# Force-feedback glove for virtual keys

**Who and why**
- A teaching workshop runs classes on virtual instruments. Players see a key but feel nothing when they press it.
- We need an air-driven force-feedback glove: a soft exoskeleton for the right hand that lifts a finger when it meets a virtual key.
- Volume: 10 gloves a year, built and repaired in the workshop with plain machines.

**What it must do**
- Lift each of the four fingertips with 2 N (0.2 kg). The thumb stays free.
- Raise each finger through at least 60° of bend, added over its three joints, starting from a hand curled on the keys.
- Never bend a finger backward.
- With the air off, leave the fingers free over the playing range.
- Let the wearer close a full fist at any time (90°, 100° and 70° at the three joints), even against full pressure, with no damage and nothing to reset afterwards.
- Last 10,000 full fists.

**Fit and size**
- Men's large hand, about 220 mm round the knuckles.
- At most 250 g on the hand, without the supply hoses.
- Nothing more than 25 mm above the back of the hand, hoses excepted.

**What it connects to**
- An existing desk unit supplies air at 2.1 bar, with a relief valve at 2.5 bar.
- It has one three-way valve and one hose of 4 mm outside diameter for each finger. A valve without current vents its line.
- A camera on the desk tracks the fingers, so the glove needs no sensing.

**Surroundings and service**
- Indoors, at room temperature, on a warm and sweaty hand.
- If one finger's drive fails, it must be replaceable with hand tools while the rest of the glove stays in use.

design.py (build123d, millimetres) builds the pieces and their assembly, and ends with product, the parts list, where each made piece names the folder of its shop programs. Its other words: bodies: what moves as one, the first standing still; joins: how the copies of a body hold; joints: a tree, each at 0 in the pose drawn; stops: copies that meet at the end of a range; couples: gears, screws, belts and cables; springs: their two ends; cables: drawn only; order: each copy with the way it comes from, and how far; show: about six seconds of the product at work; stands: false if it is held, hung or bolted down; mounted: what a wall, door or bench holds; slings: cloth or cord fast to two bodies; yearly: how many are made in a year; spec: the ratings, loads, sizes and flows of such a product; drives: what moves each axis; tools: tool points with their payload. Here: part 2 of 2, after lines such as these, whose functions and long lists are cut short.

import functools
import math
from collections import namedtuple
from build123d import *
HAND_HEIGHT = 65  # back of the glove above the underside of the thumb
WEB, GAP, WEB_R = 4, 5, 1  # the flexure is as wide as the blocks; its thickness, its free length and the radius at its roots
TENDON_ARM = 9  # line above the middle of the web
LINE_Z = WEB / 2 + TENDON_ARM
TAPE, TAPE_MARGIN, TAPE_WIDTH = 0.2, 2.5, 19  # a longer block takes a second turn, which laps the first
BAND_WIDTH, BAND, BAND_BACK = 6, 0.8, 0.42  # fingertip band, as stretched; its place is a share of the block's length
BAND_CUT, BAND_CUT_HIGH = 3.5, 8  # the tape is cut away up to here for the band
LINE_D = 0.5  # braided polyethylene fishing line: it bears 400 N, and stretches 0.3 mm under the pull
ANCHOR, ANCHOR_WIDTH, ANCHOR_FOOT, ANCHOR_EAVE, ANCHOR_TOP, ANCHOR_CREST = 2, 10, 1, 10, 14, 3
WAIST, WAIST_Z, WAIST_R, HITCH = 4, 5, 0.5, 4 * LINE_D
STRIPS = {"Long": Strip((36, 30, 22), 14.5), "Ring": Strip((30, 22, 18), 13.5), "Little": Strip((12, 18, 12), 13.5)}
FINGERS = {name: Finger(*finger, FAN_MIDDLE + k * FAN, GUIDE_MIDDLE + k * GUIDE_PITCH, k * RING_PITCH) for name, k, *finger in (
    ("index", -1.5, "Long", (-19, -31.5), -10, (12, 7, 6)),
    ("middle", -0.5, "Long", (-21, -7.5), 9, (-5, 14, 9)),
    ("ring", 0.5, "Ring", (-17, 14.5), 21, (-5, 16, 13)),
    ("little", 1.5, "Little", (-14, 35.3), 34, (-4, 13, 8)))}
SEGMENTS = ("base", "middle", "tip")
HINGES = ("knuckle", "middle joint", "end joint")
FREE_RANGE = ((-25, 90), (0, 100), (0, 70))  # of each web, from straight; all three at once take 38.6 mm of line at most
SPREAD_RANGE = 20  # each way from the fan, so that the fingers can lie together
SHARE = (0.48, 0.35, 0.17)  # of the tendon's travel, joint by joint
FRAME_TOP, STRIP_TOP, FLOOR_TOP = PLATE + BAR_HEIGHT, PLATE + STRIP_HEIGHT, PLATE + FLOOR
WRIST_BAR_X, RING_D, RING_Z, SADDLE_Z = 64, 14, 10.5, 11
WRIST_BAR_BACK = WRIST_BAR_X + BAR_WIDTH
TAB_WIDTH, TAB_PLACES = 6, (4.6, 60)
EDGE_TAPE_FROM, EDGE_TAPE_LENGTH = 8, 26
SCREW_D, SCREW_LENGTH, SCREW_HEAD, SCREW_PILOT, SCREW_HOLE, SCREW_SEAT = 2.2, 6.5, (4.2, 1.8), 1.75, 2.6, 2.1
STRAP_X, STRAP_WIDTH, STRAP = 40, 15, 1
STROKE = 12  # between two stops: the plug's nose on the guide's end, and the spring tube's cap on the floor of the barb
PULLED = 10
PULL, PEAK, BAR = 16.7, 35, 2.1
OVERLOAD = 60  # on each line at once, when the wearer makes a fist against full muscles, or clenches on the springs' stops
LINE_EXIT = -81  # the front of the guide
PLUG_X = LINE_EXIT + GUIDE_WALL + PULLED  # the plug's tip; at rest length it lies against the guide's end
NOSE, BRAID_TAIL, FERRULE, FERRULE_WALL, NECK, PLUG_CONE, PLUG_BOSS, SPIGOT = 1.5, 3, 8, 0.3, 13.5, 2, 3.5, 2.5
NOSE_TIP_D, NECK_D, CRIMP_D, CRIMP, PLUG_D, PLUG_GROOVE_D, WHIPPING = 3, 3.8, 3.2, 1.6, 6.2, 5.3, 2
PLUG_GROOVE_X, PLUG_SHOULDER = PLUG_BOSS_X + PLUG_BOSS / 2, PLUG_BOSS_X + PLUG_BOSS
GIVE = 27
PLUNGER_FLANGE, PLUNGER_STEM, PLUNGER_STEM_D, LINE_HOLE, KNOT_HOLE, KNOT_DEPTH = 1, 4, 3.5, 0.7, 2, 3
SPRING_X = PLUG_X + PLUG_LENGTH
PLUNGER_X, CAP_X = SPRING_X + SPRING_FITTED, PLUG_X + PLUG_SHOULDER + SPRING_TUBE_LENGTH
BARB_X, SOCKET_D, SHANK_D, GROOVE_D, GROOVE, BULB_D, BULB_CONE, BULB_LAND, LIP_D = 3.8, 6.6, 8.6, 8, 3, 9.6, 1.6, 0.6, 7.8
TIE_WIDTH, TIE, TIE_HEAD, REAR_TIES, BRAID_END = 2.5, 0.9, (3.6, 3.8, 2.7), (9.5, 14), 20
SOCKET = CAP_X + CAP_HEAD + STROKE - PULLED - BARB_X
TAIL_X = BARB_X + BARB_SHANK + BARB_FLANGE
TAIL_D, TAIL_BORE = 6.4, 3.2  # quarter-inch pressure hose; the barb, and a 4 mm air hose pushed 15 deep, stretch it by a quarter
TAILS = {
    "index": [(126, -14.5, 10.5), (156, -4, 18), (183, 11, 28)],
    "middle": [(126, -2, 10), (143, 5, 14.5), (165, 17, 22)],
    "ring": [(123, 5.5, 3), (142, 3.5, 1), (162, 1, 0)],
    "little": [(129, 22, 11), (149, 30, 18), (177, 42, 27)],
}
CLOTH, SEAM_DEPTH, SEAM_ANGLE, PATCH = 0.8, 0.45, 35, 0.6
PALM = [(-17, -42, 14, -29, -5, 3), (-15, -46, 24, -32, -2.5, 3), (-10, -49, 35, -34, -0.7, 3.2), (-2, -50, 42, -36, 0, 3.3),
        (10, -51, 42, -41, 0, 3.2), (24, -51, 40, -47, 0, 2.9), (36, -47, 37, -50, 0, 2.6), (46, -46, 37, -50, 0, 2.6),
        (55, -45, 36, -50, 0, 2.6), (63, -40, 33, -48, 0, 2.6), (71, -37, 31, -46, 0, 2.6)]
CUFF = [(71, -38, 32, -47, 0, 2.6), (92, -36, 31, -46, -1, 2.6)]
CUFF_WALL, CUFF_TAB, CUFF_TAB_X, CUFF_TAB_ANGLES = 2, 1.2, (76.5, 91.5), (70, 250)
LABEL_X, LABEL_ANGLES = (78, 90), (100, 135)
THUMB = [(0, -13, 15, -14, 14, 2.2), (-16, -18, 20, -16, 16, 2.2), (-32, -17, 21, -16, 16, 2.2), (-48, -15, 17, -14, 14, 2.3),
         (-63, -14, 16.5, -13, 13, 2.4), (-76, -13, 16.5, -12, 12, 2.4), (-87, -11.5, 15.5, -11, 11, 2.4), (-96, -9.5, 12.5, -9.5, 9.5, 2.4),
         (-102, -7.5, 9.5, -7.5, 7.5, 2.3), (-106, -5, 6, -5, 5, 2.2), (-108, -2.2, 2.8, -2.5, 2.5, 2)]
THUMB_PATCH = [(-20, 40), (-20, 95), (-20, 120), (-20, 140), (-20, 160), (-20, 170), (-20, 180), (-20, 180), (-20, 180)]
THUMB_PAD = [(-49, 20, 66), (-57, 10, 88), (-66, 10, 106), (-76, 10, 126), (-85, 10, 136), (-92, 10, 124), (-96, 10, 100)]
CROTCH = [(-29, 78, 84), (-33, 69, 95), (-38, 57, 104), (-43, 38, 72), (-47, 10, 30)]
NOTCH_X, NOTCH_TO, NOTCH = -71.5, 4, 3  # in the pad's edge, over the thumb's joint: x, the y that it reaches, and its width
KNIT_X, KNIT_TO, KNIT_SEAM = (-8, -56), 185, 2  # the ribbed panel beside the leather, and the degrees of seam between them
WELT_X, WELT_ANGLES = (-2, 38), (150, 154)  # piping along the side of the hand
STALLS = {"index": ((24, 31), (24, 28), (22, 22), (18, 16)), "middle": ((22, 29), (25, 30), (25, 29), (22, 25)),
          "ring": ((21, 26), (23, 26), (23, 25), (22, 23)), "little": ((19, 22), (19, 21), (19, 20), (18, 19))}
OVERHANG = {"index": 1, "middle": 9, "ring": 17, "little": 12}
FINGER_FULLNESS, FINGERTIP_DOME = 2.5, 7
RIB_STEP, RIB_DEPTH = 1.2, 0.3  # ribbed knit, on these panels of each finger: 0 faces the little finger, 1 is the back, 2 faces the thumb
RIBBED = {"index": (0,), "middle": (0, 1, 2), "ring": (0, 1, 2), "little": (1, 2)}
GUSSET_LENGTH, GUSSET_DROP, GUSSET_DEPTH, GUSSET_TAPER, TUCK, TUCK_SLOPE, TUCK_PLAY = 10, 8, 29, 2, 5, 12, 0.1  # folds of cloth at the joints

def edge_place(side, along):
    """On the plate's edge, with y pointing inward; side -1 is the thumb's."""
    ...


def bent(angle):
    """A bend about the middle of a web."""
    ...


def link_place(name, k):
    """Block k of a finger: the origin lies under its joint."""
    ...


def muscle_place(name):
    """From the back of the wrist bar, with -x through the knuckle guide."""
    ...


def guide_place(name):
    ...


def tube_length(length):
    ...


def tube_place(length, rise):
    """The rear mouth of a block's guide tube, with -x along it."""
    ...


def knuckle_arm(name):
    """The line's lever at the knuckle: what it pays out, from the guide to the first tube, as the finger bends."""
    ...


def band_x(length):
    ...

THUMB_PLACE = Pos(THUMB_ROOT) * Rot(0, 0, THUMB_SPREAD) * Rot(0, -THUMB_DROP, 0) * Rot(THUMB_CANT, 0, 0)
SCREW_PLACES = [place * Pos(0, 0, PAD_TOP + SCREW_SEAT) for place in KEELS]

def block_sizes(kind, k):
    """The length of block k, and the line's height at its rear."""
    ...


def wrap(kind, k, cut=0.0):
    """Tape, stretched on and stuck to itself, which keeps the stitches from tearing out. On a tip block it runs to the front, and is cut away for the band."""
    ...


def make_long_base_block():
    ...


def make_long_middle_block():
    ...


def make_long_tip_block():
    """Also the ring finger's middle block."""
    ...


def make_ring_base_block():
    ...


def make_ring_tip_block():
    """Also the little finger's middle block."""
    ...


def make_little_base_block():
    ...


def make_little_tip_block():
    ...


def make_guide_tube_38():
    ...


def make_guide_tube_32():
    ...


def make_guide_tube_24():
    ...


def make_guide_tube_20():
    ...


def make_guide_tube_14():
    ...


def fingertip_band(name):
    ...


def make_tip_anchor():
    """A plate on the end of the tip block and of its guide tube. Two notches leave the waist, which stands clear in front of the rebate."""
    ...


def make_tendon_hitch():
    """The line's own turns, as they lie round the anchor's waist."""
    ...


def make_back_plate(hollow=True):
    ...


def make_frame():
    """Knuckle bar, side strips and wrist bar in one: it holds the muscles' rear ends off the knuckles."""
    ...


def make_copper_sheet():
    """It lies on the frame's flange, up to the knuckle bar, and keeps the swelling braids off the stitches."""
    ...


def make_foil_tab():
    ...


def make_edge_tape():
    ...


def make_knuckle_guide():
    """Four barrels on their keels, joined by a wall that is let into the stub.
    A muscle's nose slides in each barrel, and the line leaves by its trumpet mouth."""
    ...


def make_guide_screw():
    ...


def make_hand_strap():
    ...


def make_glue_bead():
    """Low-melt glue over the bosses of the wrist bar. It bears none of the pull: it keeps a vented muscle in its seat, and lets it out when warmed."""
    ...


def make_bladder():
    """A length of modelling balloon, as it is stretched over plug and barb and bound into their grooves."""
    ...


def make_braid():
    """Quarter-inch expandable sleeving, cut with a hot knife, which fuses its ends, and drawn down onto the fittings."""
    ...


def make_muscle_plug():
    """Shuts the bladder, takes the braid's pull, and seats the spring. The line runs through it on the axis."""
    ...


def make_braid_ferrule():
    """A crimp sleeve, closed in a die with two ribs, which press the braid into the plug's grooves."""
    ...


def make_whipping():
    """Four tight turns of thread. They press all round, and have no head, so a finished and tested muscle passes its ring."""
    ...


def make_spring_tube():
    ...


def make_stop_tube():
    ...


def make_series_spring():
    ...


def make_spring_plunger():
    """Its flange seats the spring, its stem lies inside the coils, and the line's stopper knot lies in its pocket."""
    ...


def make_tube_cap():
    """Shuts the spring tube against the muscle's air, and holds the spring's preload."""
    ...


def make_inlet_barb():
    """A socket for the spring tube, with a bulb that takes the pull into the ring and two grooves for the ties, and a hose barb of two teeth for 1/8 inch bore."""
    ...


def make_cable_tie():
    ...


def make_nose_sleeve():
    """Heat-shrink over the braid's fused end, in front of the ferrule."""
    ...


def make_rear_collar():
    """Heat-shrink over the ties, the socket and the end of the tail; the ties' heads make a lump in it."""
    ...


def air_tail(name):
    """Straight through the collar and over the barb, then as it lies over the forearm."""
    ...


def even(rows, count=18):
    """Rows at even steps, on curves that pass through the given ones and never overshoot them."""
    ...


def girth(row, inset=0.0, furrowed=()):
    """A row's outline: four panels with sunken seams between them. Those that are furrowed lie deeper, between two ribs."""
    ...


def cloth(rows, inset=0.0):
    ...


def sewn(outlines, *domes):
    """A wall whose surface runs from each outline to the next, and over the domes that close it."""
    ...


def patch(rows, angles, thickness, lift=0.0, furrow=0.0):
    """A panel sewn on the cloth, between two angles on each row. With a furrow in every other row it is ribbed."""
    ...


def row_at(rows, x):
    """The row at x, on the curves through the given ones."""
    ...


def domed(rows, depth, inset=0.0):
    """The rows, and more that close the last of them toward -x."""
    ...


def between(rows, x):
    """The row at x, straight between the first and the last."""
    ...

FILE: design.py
def finger_row(x, size, lean=0.0, inset=0.0):
    width, height = size
    return x, inset - width / 2, width / 2 - inset, inset - TAPE - height, -TAPE - inset, FINGER_FULLNESS, lean


def gusset_rows(name):
    width, height = STALLS[name][0]
    return [finger_row(0, (width, height)), (GUSSET_LENGTH, GUSSET_TAPER - width / 2, width / 2 - GUSSET_TAPER, -GUSSET_DEPTH, -GUSSET_DROP, FINGER_FULLNESS)]


def open_sleeve(rows, wall):
    outside, inside = [girth(row) for row in rows], [girth(row, wall) for row in rows]
    with BuildPart() as sleeve:
        add(sewn([*outside, *inside[::-1], girth(rows[0])]))
    return sleeve.part


def glove_gusset(name):
    """The root of a finger, where it leaves the palm. It reaches under the base block, to that block's rear stitch."""
    return open_sleeve([finger_row(-GAP, STALLS[name][0]), *gusset_rows(name)], CLOTH)


def glove_finger(name, k):
    """The cloth under block k. It is tucked into the length before it, so that the joint stays covered."""
    finger = FINGERS[name]
    length, size, onward = STRIPS[finger.strip].blocks[k], STALLS[name][k], STALLS[name][k + 1]
    seam, lean = (0, finger.bends[k] / 2) if k else (-GAP, 0)
    first, tucked = finger_row(seam, size, -lean), finger_row(seam + TUCK, size, -lean, TUCK * math.tan(math.radians(TUCK_SLOPE + lean)))
    if k < 2:
        rows = [finger_row(-length - GAP, onward, finger.bends[k + 1] / 2)]
    else:
        rows = [finger_row(x, onward) for x in (band_x(length) + BAND_WIDTH / 2, FINGERTIP_DOME - GAP / 2 - length - OVERHANG[name])]
    steps = 2 * round((seam - rows[0][0]) / RIB_STEP / 2)
    ribs = [girth(between([first, rows[0]], seam + (rows[0][0] - seam) * n / steps), 0, RIBBED[name] * (n % 2)) for n in range(1, steps)]
    outside, inside = ribs + [girth(row) for row in rows], [girth(row, CLOTH) for row in rows]
    fold = [girth(first), girth(first, CLOTH + TUCK_PLAY), girth(tucked, CLOTH + TUCK_PLAY), girth(tucked, 2 * CLOTH), girth(finger_row(seam - TUCK / 2, size, -lean), 2 * CLOTH)]
    domes = [[girth(row, inset) for row in domed(rows[-1:], FINGERTIP_DOME, inset)] for inset in (0, CLOTH) if k == 2]
    with BuildPart() as stall:
        add(sewn([*outside[::-1], *fold, *inside, *([] if domes else [girth(rows[-1])])], *domes))
    return stall.part


@functools.cache
def palm_outside():
    return cloth(even(PALM))


def make_glove_palm():
    """Palm and thumb, open at the wrist and for the four fingers."""
    lining = [(PALM[0][0] + CLOTH, *PALM[0][1:]), (PALM[1][0] + CLOTH / 2, *PALM[1][1:]), *PALM[2:]]
    thumb = [THUMB_PLACE * cloth(even(THUMB)), THUMB_PLACE * cloth(even([(x + CLOTH * (x < THUMB[-4][0]), *row) for x, *row in THUMB]), CLOTH)]
    fingers = [link_place(name, 0) * cloth([between(rows, -TUCK), rows[1]]) for name in FINGERS for rows in [gusset_rows(name)]]
    with BuildPart() as palm:
        add(palm_outside())
        add(thumb[0])
        for room in (cloth(even(lining), CLOTH), thumb[1], *fingers):
            add(room, mode=Mode.SUBTRACT)
    return max(palm.solids(), key=lambda solid: solid.volume)


def make_glove_thumb_patch():
    rows = even([(*row, *angles) for row, angles in zip(THUMB[1:], THUMB_PATCH)])
    with BuildPart() as leather:
        add(THUMB_PLACE * patch([row[:6] for row in rows], [row[6:] for row in rows], PATCH))
        add(palm_outside(), mode=Mode.SUBTRACT)
    return max(leather.solids(), key=lambda solid: solid.volume)


def second_layer(outline):
    rows = even([(*row_at(THUMB, x), *angles) for x, *angles in outline], 2 * len(outline))
    return patch([row[:6] for row in rows], [row[6:] for row in rows], PATCH, PATCH)


def make_glove_thumb_pad():
    """A second layer of leather with a curved edge, and a notch that lets the thumb bend."""
    layer, across = second_layer(THUMB_PAD), THUMB[2][2] - THUMB[2][1]
    with BuildPart() as leather:
        add(layer)
        with BuildSketch(), Locations((NOTCH_X, NOTCH_TO - across / 2)):
            SlotOverall(across, NOTCH, rotation=90)
        extrude(amount=across, mode=Mode.SUBTRACT)
    return THUMB_PLACE * leather.part


def make_glove_crotch():
    layer = second_layer(CROTCH)
    with BuildPart() as leather:
        add(THUMB_PLACE * layer)
    return leather.part


def make_glove_thumb_knit():
    leather = [(*row, *angles) for row, angles in zip(THUMB, THUMB_PATCH[:1] + THUMB_PATCH)]
    rows = [row_at(leather, KNIT_X[0] - n * RIB_STEP) for n in range(round((KNIT_X[0] - KNIT_X[1]) / RIB_STEP) + 1)]
    with BuildPart() as knit:
        add(THUMB_PLACE * patch([row[:6] for row in rows], [(row[7] + KNIT_SEAM, KNIT_TO) for row in rows], PATCH, furrow=RIB_DEPTH))
        add(palm_outside(), mode=Mode.SUBTRACT)
    return max(knit.solids(), key=lambda solid: solid.volume)


def make_glove_piping():
    rows = [row for row in even(PALM) if WELT_X[0] <= row[0] <= WELT_X[1]]
    with BuildPart() as welt:
        add(patch(rows, [WELT_ANGLES] * len(rows), CUFF_TAB))
    return welt.part


def make_glove_cuff():
    return open_sleeve(CUFF, CUFF_WALL)


def make_glove_cuff_tab():
    with BuildPart() as tab:
        add(patch([between(CUFF, x) for x in CUFF_TAB_X], [CUFF_TAB_ANGLES] * 2, CUFF_TAB))
    return tab.part


def make_glove_label():
    with BuildPart() as label:
        add(patch([between(CUFF, x) for x in LABEL_X], [LABEL_ANGLES] * 2, PATCH, CUFF_TAB))
    return label.part


# ---- Assembly

HAND = Pos(0, 0, HAND_HEIGHT)
Link = namedtuple("Link", "finger k kind length rise place")
LINKS = [Link(name, k, finger.strip, *block_sizes(finger.strip, k), HAND * link_place(name, k)) for name, finger in FINGERS.items() for k in range(3)]
MUSCLES = {name: HAND * muscle_place(name) for name in FINGERS}
TIPS = {link.finger: link for link in LINKS if link.k == 2}


def on_links(piece, **such):
    """A copy on each link that is such."""
    return [link.place * piece for link in LINKS if all(getattr(link, key) == value for key, value in such.items())]


def cast_in(piece, cut):
    """A copy in each block that takes a guide tube of this length."""
    return [link.place * tube_place(link.length, link.rise) * piece for link in LINKS if tube_length(link.length) == cut]


def on_tips(piece):
    """A copy on the front of each tip block."""
    return [tip.place * Pos(-GAP / 2 - tip.length, 0) * piece for tip in TIPS.values()]


def on_band(name):
    return TIPS[name].place * Pos(band_x(TIPS[name].length), 0)


def on_muscles(piece, *shifts):
    return [place * shift * piece for shift in shifts or [Pos()] for place in MUSCLES.values()]


if __name__ == "__main__":
    guide_screw, foil_tab, edge_tape = make_guide_screw(), make_foil_tab(), make_edge_tape()
    on_frame = Pos(0, 0, STRIP_TOP)
    assembly = Compound(children=[
        HAND * make_glove_palm(),  # Glove palm-1
        HAND * make_glove_thumb_patch(),  # Glove thumb patch-1
        HAND * make_glove_thumb_pad(),  # Glove thumb pad-1
        HAND * make_glove_crotch(),  # Glove crotch-1
        HAND * make_glove_thumb_knit(),  # Glove thumb knit-1
        HAND * make_glove_piping(),  # Glove piping-1
        HAND * make_glove_cuff(),  # Glove cuff-1
        HAND * make_glove_cuff_tab(),  # Glove cuff tab-1
        HAND * make_glove_label(),  # Glove label-1
        *on_links(glove_gusset("index"), finger="index", k=0),  # Glove index gusset
        *on_links(glove_finger("index", 0), finger="index", k=0),  # Glove index base
        *on_links(glove_finger("index", 1), finger="index", k=1),  # Glove index middle
        *on_links(glove_finger("index", 2), finger="index", k=2),  # Glove index tip
        *on_links(glove_gusset("middle"), finger="middle", k=0),  # Glove middle gusset
        *on_links(glove_finger("middle", 0), finger="middle", k=0),  # Glove middle base
        *on_links(glove_finger("middle", 1), finger="middle", k=1),  # Glove middle middle
        *on_links(glove_finger("middle", 2), finger="middle", k=2),  # Glove middle tip
        *on_links(glove_gusset("ring"), finger="ring", k=0),  # Glove ring gusset
        *on_links(glove_finger("ring", 0), finger="ring", k=0),  # Glove ring base
        *on_links(glove_finger("ring", 1), finger="ring", k=1),  # Glove ring middle
        *on_links(glove_finger("ring", 2), finger="ring", k=2),  # Glove ring tip
        *on_links(glove_gusset("little"), finger="little", k=0),  # Glove little gusset
        *on_links(glove_finger("little", 0), finger="little", k=0),  # Glove little base
        *on_links(glove_finger("little", 1), finger="little", k=1),  # Glove little middle
        *on_links(glove_finger("little", 2), finger="little", k=2),  # Glove little tip
        HAND * make_back_plate(),  # Back plate-1
        HAND * Pos(STRAP_X, 0) * make_hand_strap(),  # Hand strap-1
        HAND * Pos(0, 0, FLOOR_TOP) * make_copper_sheet(),  # Copper sheet-1
        HAND * make_frame(),  # Frame-1
        *[HAND * edge_place(side, x) * on_frame * foil_tab for x in TAB_PLACES for side in (-1, 1)],  # Foil tab
        *[HAND * edge_place(side, EDGE_TAPE_FROM + EDGE_TAPE_LENGTH / 2) * on_frame * edge_tape for side in (-1, 1)],  # Edge tape
        HAND * make_knuckle_guide(),  # Knuckle guide-1
        *[HAND * place * guide_screw for place in SCREW_PLACES],  # Guide screw
        *on_links(make_long_base_block(), kind="Long", k=0),  # Long base block
        *on_links(make_long_middle_block(), kind="Long", k=1),  # Long middle block
        *on_links(make_long_tip_block(), kind="Long", k=2),  # Long tip block
        *on_links(make_ring_base_block(), kind="Ring", k=0),  # Ring base block
        *on_links(make_long_tip_block(), kind="Ring", k=1),  # Ring middle block
        *on_links(make_ring_tip_block(), kind="Ring", k=2),  # Ring tip block
        *on_links(make_little_base_block(), kind="Little", k=0),  # Little base block
        *on_links(make_ring_tip_block(), kind="Little", k=1),  # Little middle block
        *on_links(make_little_tip_block(), kind="Little", k=2),  # Little tip block
        *cast_in(make_guide_tube_38(), 38),  # Guide tube 38
        *cast_in(make_guide_tube_32(), 32),  # Guide tube 32
        *cast_in(make_guide_tube_24(), 24),  # Guide tube 24
        *cast_in(make_guide_tube_20(), 20),  # Guide tube 20
        *cast_in(make_guide_tube_14(), 14),  # Guide tube 14
        *on_links(wrap("Long", 0), kind="Long", k=0),  # Long base wrap
        *on_links(wrap("Long", 1), kind="Long", k=1),  # Long middle wrap
        *on_links(wrap("Ring", 0), kind="Ring", k=0),  # Ring base wrap
        *on_links(wrap("Ring", 1), kind="Ring", k=1),  # Ring middle wrap
        *on_links(wrap("Little", 0), kind="Little", k=0),  # Little base wrap
        *on_links(wrap("Little", 1), kind="Little", k=1),  # Little middle wrap
        TIPS["index"].place * wrap("Long", 2, BAND_CUT),  # Index tip wrap-1
        TIPS["middle"].place * wrap("Long", 2, BAND_CUT_HIGH),  # Middle tip wrap-1
        TIPS["ring"].place * wrap("Ring", 2, BAND_CUT),  # Ring tip wrap-1
        TIPS["little"].place * wrap("Little", 2, BAND_CUT),  # Little tip wrap-1
        on_band("index") * fingertip_band("index"),  # Index band-1
        on_band("middle") * fingertip_band("middle"),  # Middle band-1
        on_band("ring") * fingertip_band("ring"),  # Ring band-1
        on_band("little") * fingertip_band("little"),  # Little band-1
        *on_tips(make_tip_anchor()),  # Tip anchor
        *on_tips(Pos(-ANCHOR / 2, 0, WAIST_Z) * make_tendon_hitch()),  # Tendon hitch
        *on_muscles(make_bladder()),  # Bladder
        *on_muscles(make_braid()),  # Braid
        *on_muscles(make_muscle_plug(), Pos(PLUG_X, 0)),  # Muscle plug
        *on_muscles(make_nose_sleeve(), Pos(PLUG_X, 0)),  # Nose sleeve
        *on_muscles(make_braid_ferrule(), Pos(PLUG_X, 0)),  # Braid ferrule
        *on_muscles(make_whipping(), Pos(PLUG_X + PLUG_GROOVE_X + WHIPPING / 2, 0)),  # Whipping
        *on_muscles(make_spring_tube(), Pos(CAP_X, 0)),  # Spring tube
        *on_muscles(make_stop_tube(), Pos(PLUNGER_X - PLUNGER_STEM - GIVE, 0)),  # Stop tube
        *on_muscles(make_series_spring(), Pos(SPRING_X, 0) * Rot(0, 90, 0)),  # Series spring
        *on_muscles(make_spring_plunger(), Pos(PLUNGER_X, 0)),  # Spring plunger
        *on_muscles(make_tube_cap(), Pos(CAP_X, 0)),  # Tube cap
        *on_muscles(make_inlet_barb(), Pos(BARB_X, 0)),  # Inlet barb
        *on_muscles(make_cable_tie(), *[Pos(x, 0) for x in REAR_TIES]),  # Cable tie
        *on_muscles(make_rear_collar()),  # Rear collar
        HAND * make_glue_bead(),  # Glue bead-1
        MUSCLES["index"] * Pos(TAIL_X, 0) * air_tail("index"),  # Index air tail-1
        MUSCLES["middle"] * Pos(TAIL_X, 0) * air_tail("middle"),  # Middle air tail-1
        MUSCLES["ring"] * Pos(TAIL_X, 0) * air_tail("ring"),  # Ring air tail-1
        MUSCLES["little"] * Pos(TAIL_X, 0) * air_tail("little"),  # Little air tail-1
    ])


# ---- Product

def spot(place, *xyz):
    return [round(v, 3) for v in (place * Pos(*xyz)).position]


def way(place, *xyz):
    return [round(v, 5) for v in (place * Pos(*xyz)).position - place.position]


def spreads(finger):
    return [finger.fan + side * SPREAD_RANGE - finger.spread for side in (-1, 1)]


def copy_on(link, piece_of):
    """The name of the copy on this link; piece_of names the piece on any link."""
    return f"{piece_of(link)}-{[other for other in LINKS if piece_of(other) == piece_of(link)].index(link) + 1}"


def block_name(link):
    return f"{link.kind} {SEGMENTS[link.k]} block"


def tube_name(link):
    return f"Guide tube {tube_length(link.length)}"


def wrap_name(link):
    return f"{link.kind if link.k < 2 else link.finger.title()} {SEGMENTS[link.k]} wrap"


def cloth_name(link):
    return f"Glove {link.finger} {SEGMENTS[link.k]}"


def made(name, material, finish, **more):
    return {name: {"folder": name.lower().replace(" ", "_"), "material": material, "finish": finish, **more}}


def bought(name, what, material, finish, **more):
    return {name: {"bought": what, "material": material, "finish": finish, **more}}


BLACK_CLOTH, BLACK_LEATHER, SILICONE, PURPLE = "#1d1c1f fabric", "#2b292b leather", "#46454e rubber", "#b01cb4 plastic"
GLOVE_PARTS = {"Glove palm": 17, "Glove cuff": 6, "Glove cuff tab": 2, "Glove thumb patch": 1.2, "Glove thumb pad": 0.5, "Glove label": 0.3,
               "Glove crotch": 0.2, "Glove thumb knit": 0.2, "Glove piping": 0.1,
               **{f"Glove {name} gusset": 0.5 for name in FINGERS}, **{cloth_name(link): 1.7 for link in LINKS}}
pieces = {}
for name, grams in GLOVE_PARTS.items():
    leather = name in ("Glove thumb patch", "Glove thumb pad", "Glove crotch", "Glove cuff tab", "Glove label")
    pieces |= bought(name, "work glove, right, size L", "leather" if leather else "fabric", BLACK_LEATHER if leather else BLACK_CLOTH, grams=grams)
for link in LINKS:
    first = next(other for other in LINKS if (other.length, other.rise) == (link.length, link.rise))
    pieces |= made(block_name(link), "silicone", SILICONE, folder=block_name(first).lower().replace(" ", "_")) | made(tube_name(link), "PA6", "#c9c9cc plastic")
    pieces |= bought(wrap_name(link), f"PVC insulating tape {TAPE} thick, {wrap_name(link).lower()}", "PVC", "#111114 plastic", flexible=True)
for name in FINGERS:
    colour, finish = ("yellow", "#f2df3a rubber") if name in ("index", "little") else ("milky", "#f0ebe4 rubber")
    pieces |= bought(f"{name.title()} air tail", f"polyurethane air hose {TAIL_D} x {TAIL_BORE}, Shore 70A, 4 bar, {colour}, {name} finger", "TPU", finish, tube=TAIL_D)
    pieces |= bought(f"{name.title()} band", f"rubber band {BAND_WIDTH} x 1, {name} finger", "rubber NR", "#f5907c rubber")
pieces |= {
    **made("Back plate", "silicone", SILICONE),
    **made("Frame", "ABS", PURPLE),
    **made("Knuckle guide", "resin", "#2e2733 plastic"),
    **made("Copper sheet", "copper", "copper"),
    **made("Foil tab", "copper", "copper"),
    **made("Hand strap", "fabric", "#242427 fabric"),
    **made("Muscle plug", "aluminium 6061-T6", "aluminium"),
    **made("Spring tube", "aluminium 6063-T6", "aluminium"),
    **made("Tube cap", "aluminium 6061-T6", "aluminium"),
    **made("Series spring", "spring steel", "steel"),
    **made("Spring plunger", "acetal (POM)", "white plastic"),
    **made("Stop tube", "PA6", "#c9c9cc plastic"),
    **made("Inlet barb", "acetal (POM)", "black plastic"),
    **made("Tip anchor", "aluminium 5052-H32", "aluminium"),
    "Guide screw": {"bought": f"TAPPING {SCREW_D}x{SCREW_LENGTH}", "finish": "blackened steel"},
    **bought("Tendon hitch", f"braided polyethylene twine {LINE_D} (fishing line), the tendon's end", "fabric", "white fabric"),
    **bought("Braid ferrule", f"crimp sleeve 5 x {FERRULE_WALL} x {FERRULE}, black", "aluminium 3003-H14", "#2c2b30 paint"),
    **bought("Whipping", f"braided thread {LINE_D}, black", "fabric", "#232326 fabric"),
    **bought("Bladder", "latex modelling balloon, cut to length", "rubber NR", "#d9b979 rubber"),
    **bought("Braid", "braided polyester sleeving 6.35 mm", "fabric", "#232326 fabric", grams=0.5),
    **bought("Cable tie", "cable tie 2.5 x 100", "PA6", "black plastic", flexible=True),
    **bought("Nose sleeve", "heat-shrink tube 6 mm, 2:1", "TPE", "#2c2b30 rubber"),
    **bought("Rear collar", "heat-shrink tube 18 mm, 3:1", "TPE", "#2c2b30 rubber"),
    **bought("Edge tape", f"PVC insulating tape {TAPE} thick, on the frame", "PVC", "#111114 plastic", flexible=True),
    **bought("Glue bead", "hot-melt resin (EVA)", "resin", "#d8d2e6 plastic", grams=2),
}

bodies = {"hand": ["Glove palm-1"]}
joints, stops, couples, springs, slings, drives, tools, cables, flows = ([] for _ in range(9))
# Silicone is bonded with RTV adhesive, the spring tube with epoxy; the foil is self-adhesive. All stitches are of 100 N thread
joins = [["Back plate-1", "Glove palm-1", "sew"], ["Hand strap-1", "Back plate-1", "sew"],
         ["Frame-1", "Back plate-1", "sew"], ["Frame-1", "Hand strap-1", "sew"],  # through the flange's holes and the plate, into strap and glove
         ["Glue bead-1", "Frame-1", "glue"], ["Copper sheet-1", "Frame-1", "glue"],
         *[[f"Edge tape-{n}", "Frame-1", "glue"] for n in (1, 2)], *[[f"Foil tab-{n}", "Frame-1", "glue"] for n in (1, 2, 3, 4)]]
loads = [{"on": "Frame-1", "newtons": len(FINGERS) * OVERLOAD, "way": [-1, 0, 0], "at": spot(HAND, WRIST_BAR_BACK, 0, RING_Z)}]
muscle_steps, finger_steps = [], []

for n, (name, finger) in enumerate(FINGERS.items(), 1):
    links, muscle, axis = [link for link in LINKS if link.finger == name], f"{name} muscle", MUSCLES[name]
    blocks, tubes, wraps, stalls = ([copy_on(link, piece_of) for link in links] for piece_of in (block_name, tube_name, wrap_name, cloth_name))
    gusset, band, tail, tip = f"Glove {name} gusset-1", f"{name.title()} band-1", f"{name.title()} air tail-1", links[2]
    anchor, hitch, bladder, braid, plug, sleeve, ferrule, whipping, barb, collar = (f"{piece}-{n}" for piece in (
        "Tip anchor", "Tendon hitch", "Bladder", "Braid", "Muscle plug", "Nose sleeve", "Braid ferrule", "Whipping", "Inlet barb", "Rear collar"))
    spring_tube, stop_tube, spring, plunger, cap = (f"{piece}-{n}" for piece in ("Spring tube", "Stop tube", "Series spring", "Spring plunger", "Tube cap"))
    ties, give = [f"Cable tie-{n + len(FINGERS) * k}" for k in range(2)], f"{name} give"
    chain = ["hand", f"{name} root", *(f"{name} {segment}" for segment in SEGMENTS)]
    tip_front = tip.place * Pos(-GAP / 2 - tip.length, 0)

    bodies[chain[1]] = [gusset]
    bodies |= {body: list(copies) for body, *copies in zip(chain[2:], blocks, tubes, wraps, stalls)}
    bodies[chain[4]] += [anchor, hitch, band]
    bodies[muscle] = [plug, sleeve, ferrule, whipping, spring_tube, stop_tube, spring, cap]
    bodies[give] = [plunger]

    joins += [[blocks[0], "Back plate-1", "glue"], [blocks[1], blocks[0], "glue"], [blocks[2], blocks[1], "glue"], [anchor, blocks[2], "glue"],
              [blocks[0], gusset, "sew"], [tail, barb, "press"], [bladder, plug, "press"], [bladder, barb, "press"],
              [band, blocks[2], "tie"],  # an endless band, stretched into the block's groove
              [sleeve, plug, "press"], [collar, tail, "press"],  # shrunk on
              [whipping, bladder, "tie"], [ferrule, braid, "crimp"], [hitch, anchor, "tie"],
              [spring_tube, plug, "glue"], [cap, spring_tube, "glue"], [stop_tube, plug, "glue"],
              *[[tie, inside, "tie"] for tie in ties for inside in (braid, bladder)], [collar, "Glue bead-1", "glue"]]
    # Each block is sewn to the glove at both ends, through its tape, and never through a web or a heel. The line's pull comes back
    # through the webs, which it shortens by 2 mm in all, and through the glove, whose closed tip bears on the wearer's finger
    for k in range(3):
        joins += [[blocks[k], tubes[k], "overmould"], [wraps[k], blocks[k], "press"], [blocks[k], stalls[k], "sew"]]
    eye, first_mouth = HAND * guide_place(name), links[0].place * bent(45) * tube_place(links[0].length, links[0].rise)
    loads += [{"on": anchor, "newtons": OVERLOAD, "way": way(tip.place, 1, 0, 0), "at": spot(tip_front, 0, 0, LINE_Z)}, {"in": barb, "bar": BAR},
              {"on": "Knuckle guide-1", "newtons": OVERLOAD, "way": way(Pos(), *(first_mouth.position - eye.position).normalized()), "at": spot(eye, 0, 0, 0)}]

    # A finger's neighbours make room for it
    joints.append({"name": f"{name} spread", "type": "hinge", "on": chain[1], "moves": chain[2], "at": spot(links[0].place, 0, 0, WEB / 2),
                   "axis": way(links[0].place, 0, 0, -1), "range": spreads(finger), "flexes": blocks[0], "holds_by": "hand",
                   "after": {f"{other} spread": spreads(FINGERS[other])[k > n] for k, other in enumerate(FINGERS, 1) if k != n}})
    for link, hinge, (least, most), bend, share, arm, on, moves, flexure in zip(
            links, HINGES, FREE_RANGE, finger.bends, SHARE, (knuckle_arm(name), TENDON_ARM, TENDON_ARM), ("hand", *chain[2:4]), (chain[1], *chain[3:]), blocks):
        joints.append({"name": f"{name} {hinge}", "type": "hinge", "on": on, "moves": moves, "at": spot(link.place, 0, 0, WEB / 2),
                       "axis": way(link.place, 0, -1, 0), "range": [least - bend, most - bend], "flexes": flexure})
        couples.append({"follows": f"{name} {hinge}", "drive": muscle, "ratio": -round(math.degrees(share / arm), 2), "cable": True})
    # The muscle swells as it shortens, and only its nose slides
    joints.append({"name": muscle, "type": "slide", "on": "hand", "moves": muscle, "at": spot(axis, PLUG_X + PLUG_GROOVE_X, 0, 0), "axis": way(axis, 1, 0, 0),
                   "range": [-PULLED, STROKE - PULLED], "flexes": bladder, "holds_by": "load"})
    joints.append({"name": give, "type": "slide", "on": muscle, "moves": give, "at": spot(axis, PLUNGER_X, 0, 0), "axis": way(axis, -1, 0, 0), "range": [0, GIVE]})
    stops += [{"joint": muscle, "at": -PULLED, "between": [plug, "Knuckle guide-1"]}, {"joint": muscle, "at": STROKE - PULLED, "between": [cap, barb]},
              {"joint": give, "at": 0, "between": [plunger, cap]}, {"joint": give, "at": GIVE, "between": [plunger, stop_tube]}]
    springs.append({"copy": spring, "from": [muscle, spot(axis, SPRING_X, 0, 0)], "to": [give, spot(axis, PLUNGER_X, 0, 0)]})
    slings.append([braid, "hand", muscle])
    drives.append({"joint": muscle, "by": [bladder, plug], "rated": PULL, "peak": PEAK, "speed": 60})  # the speed is an estimate
    tools.append({"on": blocks[2], "at": spot(tip.place, band_x(tip.length), 0, 0), "payload_kg": 0.2})

    through = [[body, spot(axis, x, 0, 0), way(axis, -1, 0, 0)] for body, x in ((give, PLUNGER_X - PLUNGER_STEM), (muscle, PLUG_X), ("hand", LINE_EXIT))]
    for link, rear, front in zip(links, (chain[1], *chain[3:]), chain[2:]):
        mouth = link.place * tube_place(link.length, link.rise)
        through += [[body, spot(mouth, -x, 0, 0), way(mouth, -1, 0, 0)] for body, x in ((rear, 0), (front, tube_length(link.length)))]
    through.append([chain[4], spot(tip_front, -ANCHOR - LINE_D / 2, 0, WAIST_Z + HITCH / 2), way(tip.place, 0, 0, -1)])
    cables.append({"d": LINE_D, "finish": "white plastic", "through": through})
    mouth = Vector(TAILS[name][-1]) + (Vector(TAILS[name][-2]) - Vector(TAILS[name][-1])).normalized()
    flows.append({"of": "air", "bar": BAR, "in": spot(HAND, *mouth), "out": spot(axis, BARB_X + SOCKET - 1, 0, 0), "bore": 2})

    back, forward, ahead = way(axis, 1, 0, 0), way(axis, -1, 0, 0), [way(link.place, -1, 0, 0) for link in links]
    muscle_steps += [  # each is tried for leaks on the bench before it goes in
        {"group": muscle, "steps": [{"put": [plug]}, {"put": [stop_tube], "from": back, "travel": 15},
                                    *[{"put": [piece], "from": back, "travel": 80} for piece in (spring_tube, spring, plunger, cap, barb)],
                                    {"put": [bladder], "in_place": "tied"}, {"put": [whipping], "in_place": "wound"},
                                    {"put": [braid], "in_place": "tied"},  # both go on straight, and take their shape as they are bound
                                    *[{"put": [piece], "from": forward, "travel": 15} for piece in (ferrule, sleeve)],
                                    {"put": ties, "in_place": "tied"}, {"put": [tail], "from": back, "travel": 14}, {"put": [collar], "in_place": "threaded"}]},
        {"put": [f"@{muscle}"], "from": back, "travel": 85}]
    finger_steps += [
        *[{"group": f"{name} {SEGMENTS[k]} casting",  # the block is cured round its tube, and not pushed on
           "steps": [{"put": [tubes[k]]}, {"put": [blocks[k]], "from": way(link.place * tube_place(link.length, link.rise), -1, 0, 0), "travel": 50}]}
          for k, link in enumerate(links)],
        {"group": f"{name} strip", "steps": [{"put": [f"@{name} base casting"]},
                                             *[{"put": [f"@{name} {SEGMENTS[k]} casting"], "from": ahead[k], "travel": 12} for k in (1, 2)],
                                             {"put": [anchor], "from": ahead[2], "travel": 10},
                                             {"put": [band], "in_place": "threaded"}, {"put": wraps, "in_place": "wound"}]},
        {"put": [f"@{name} strip"], "from": ahead[0], "travel": 30}]

UP = {"from": [0, 0, 1], "travel": 25}
order = [
    {"put": [f"{name}-1" for name in GLOVE_PARTS]},
    {"put": ["Back plate-1"], **UP},
    {"put": ["Hand strap-1"], "in_place": "wound"},
    *finger_steps,
    {"put": ["Frame-1"], **UP},
    {"put": ["Knuckle guide-1"], **UP},
    {"put": [f"Guide screw-{n}" for n in range(1, 5)], **UP},
    {"put": ["Copper sheet-1"], **UP},
    {"put": [f"Foil tab-{n}" for n in range(1, 5)], **UP},
    {"put": ["Edge tape-1", "Edge tape-2"], **UP},
    *muscle_steps,
    {"put": ["Glue bead-1"], "in_place": "poured"},
    {"put": [f"Tendon hitch-{n}" for n in range(1, 5)], "in_place": "wound"},
]  # Each line is knotted into its plunger first, led through ring and eye ahead of its muscle, and tied off last, with the muscle full and the finger nearly straight

DOWN, LIFTED = -PULLED, STROKE - PULLED
show = [
    {"move": {"index muscle": DOWN}, "seconds": 0.7},
    {"move": {"index muscle": LIFTED, "middle muscle": DOWN}, "seconds": 0.7},
    {"move": {"middle muscle": LIFTED, "ring muscle": DOWN}, "seconds": 0.7},
    {"move": {"ring muscle": LIFTED, "little muscle": DOWN}, "seconds": 0.7},
    {"move": {"little muscle": LIFTED}, "seconds": 0.6},
    {"move": {f"{name} muscle": DOWN for name in FINGERS} | {f"{name} spread": finger.fan - finger.spread for name, finger in FINGERS.items()}, "seconds": 1.1},
    {"move": {f"{name} muscle": LIFTED for name in FINGERS}, "seconds": 0.9},
    {"move": {f"{name} {joint}": 0 for name in FINGERS for joint in ("muscle", "spread")}, "seconds": 0.6},
]

product = {
    "name": "Pneumatic force-feedback glove",
    "yearly": 10,
    "pieces": pieces,
    "bodies": bodies,
    "joins": joins,
    "joints": joints,
    "stops": stops,
    "couples": couples,
    "springs": springs,
    "slings": slings,
    "drives": drives,
    "tools": tools,
    # Supply: air at 2.1 bar from the desk unit, one three-way valve and one 4 mm hose to each tail; a valve without
    # current vents its muscle, which is the stop, and a relief valve there opens at 2.5 bar
    # The glove carries no rail, board or sensor. The cables are the tendons.
    "cables": cables,
    "order": order,
    "show": show,
    "stands": False,
    "mounted": ["Glove palm-1"],  # worn on the hand
    "spec": {"grams": 200, "flows": flows, "loads": loads},
}
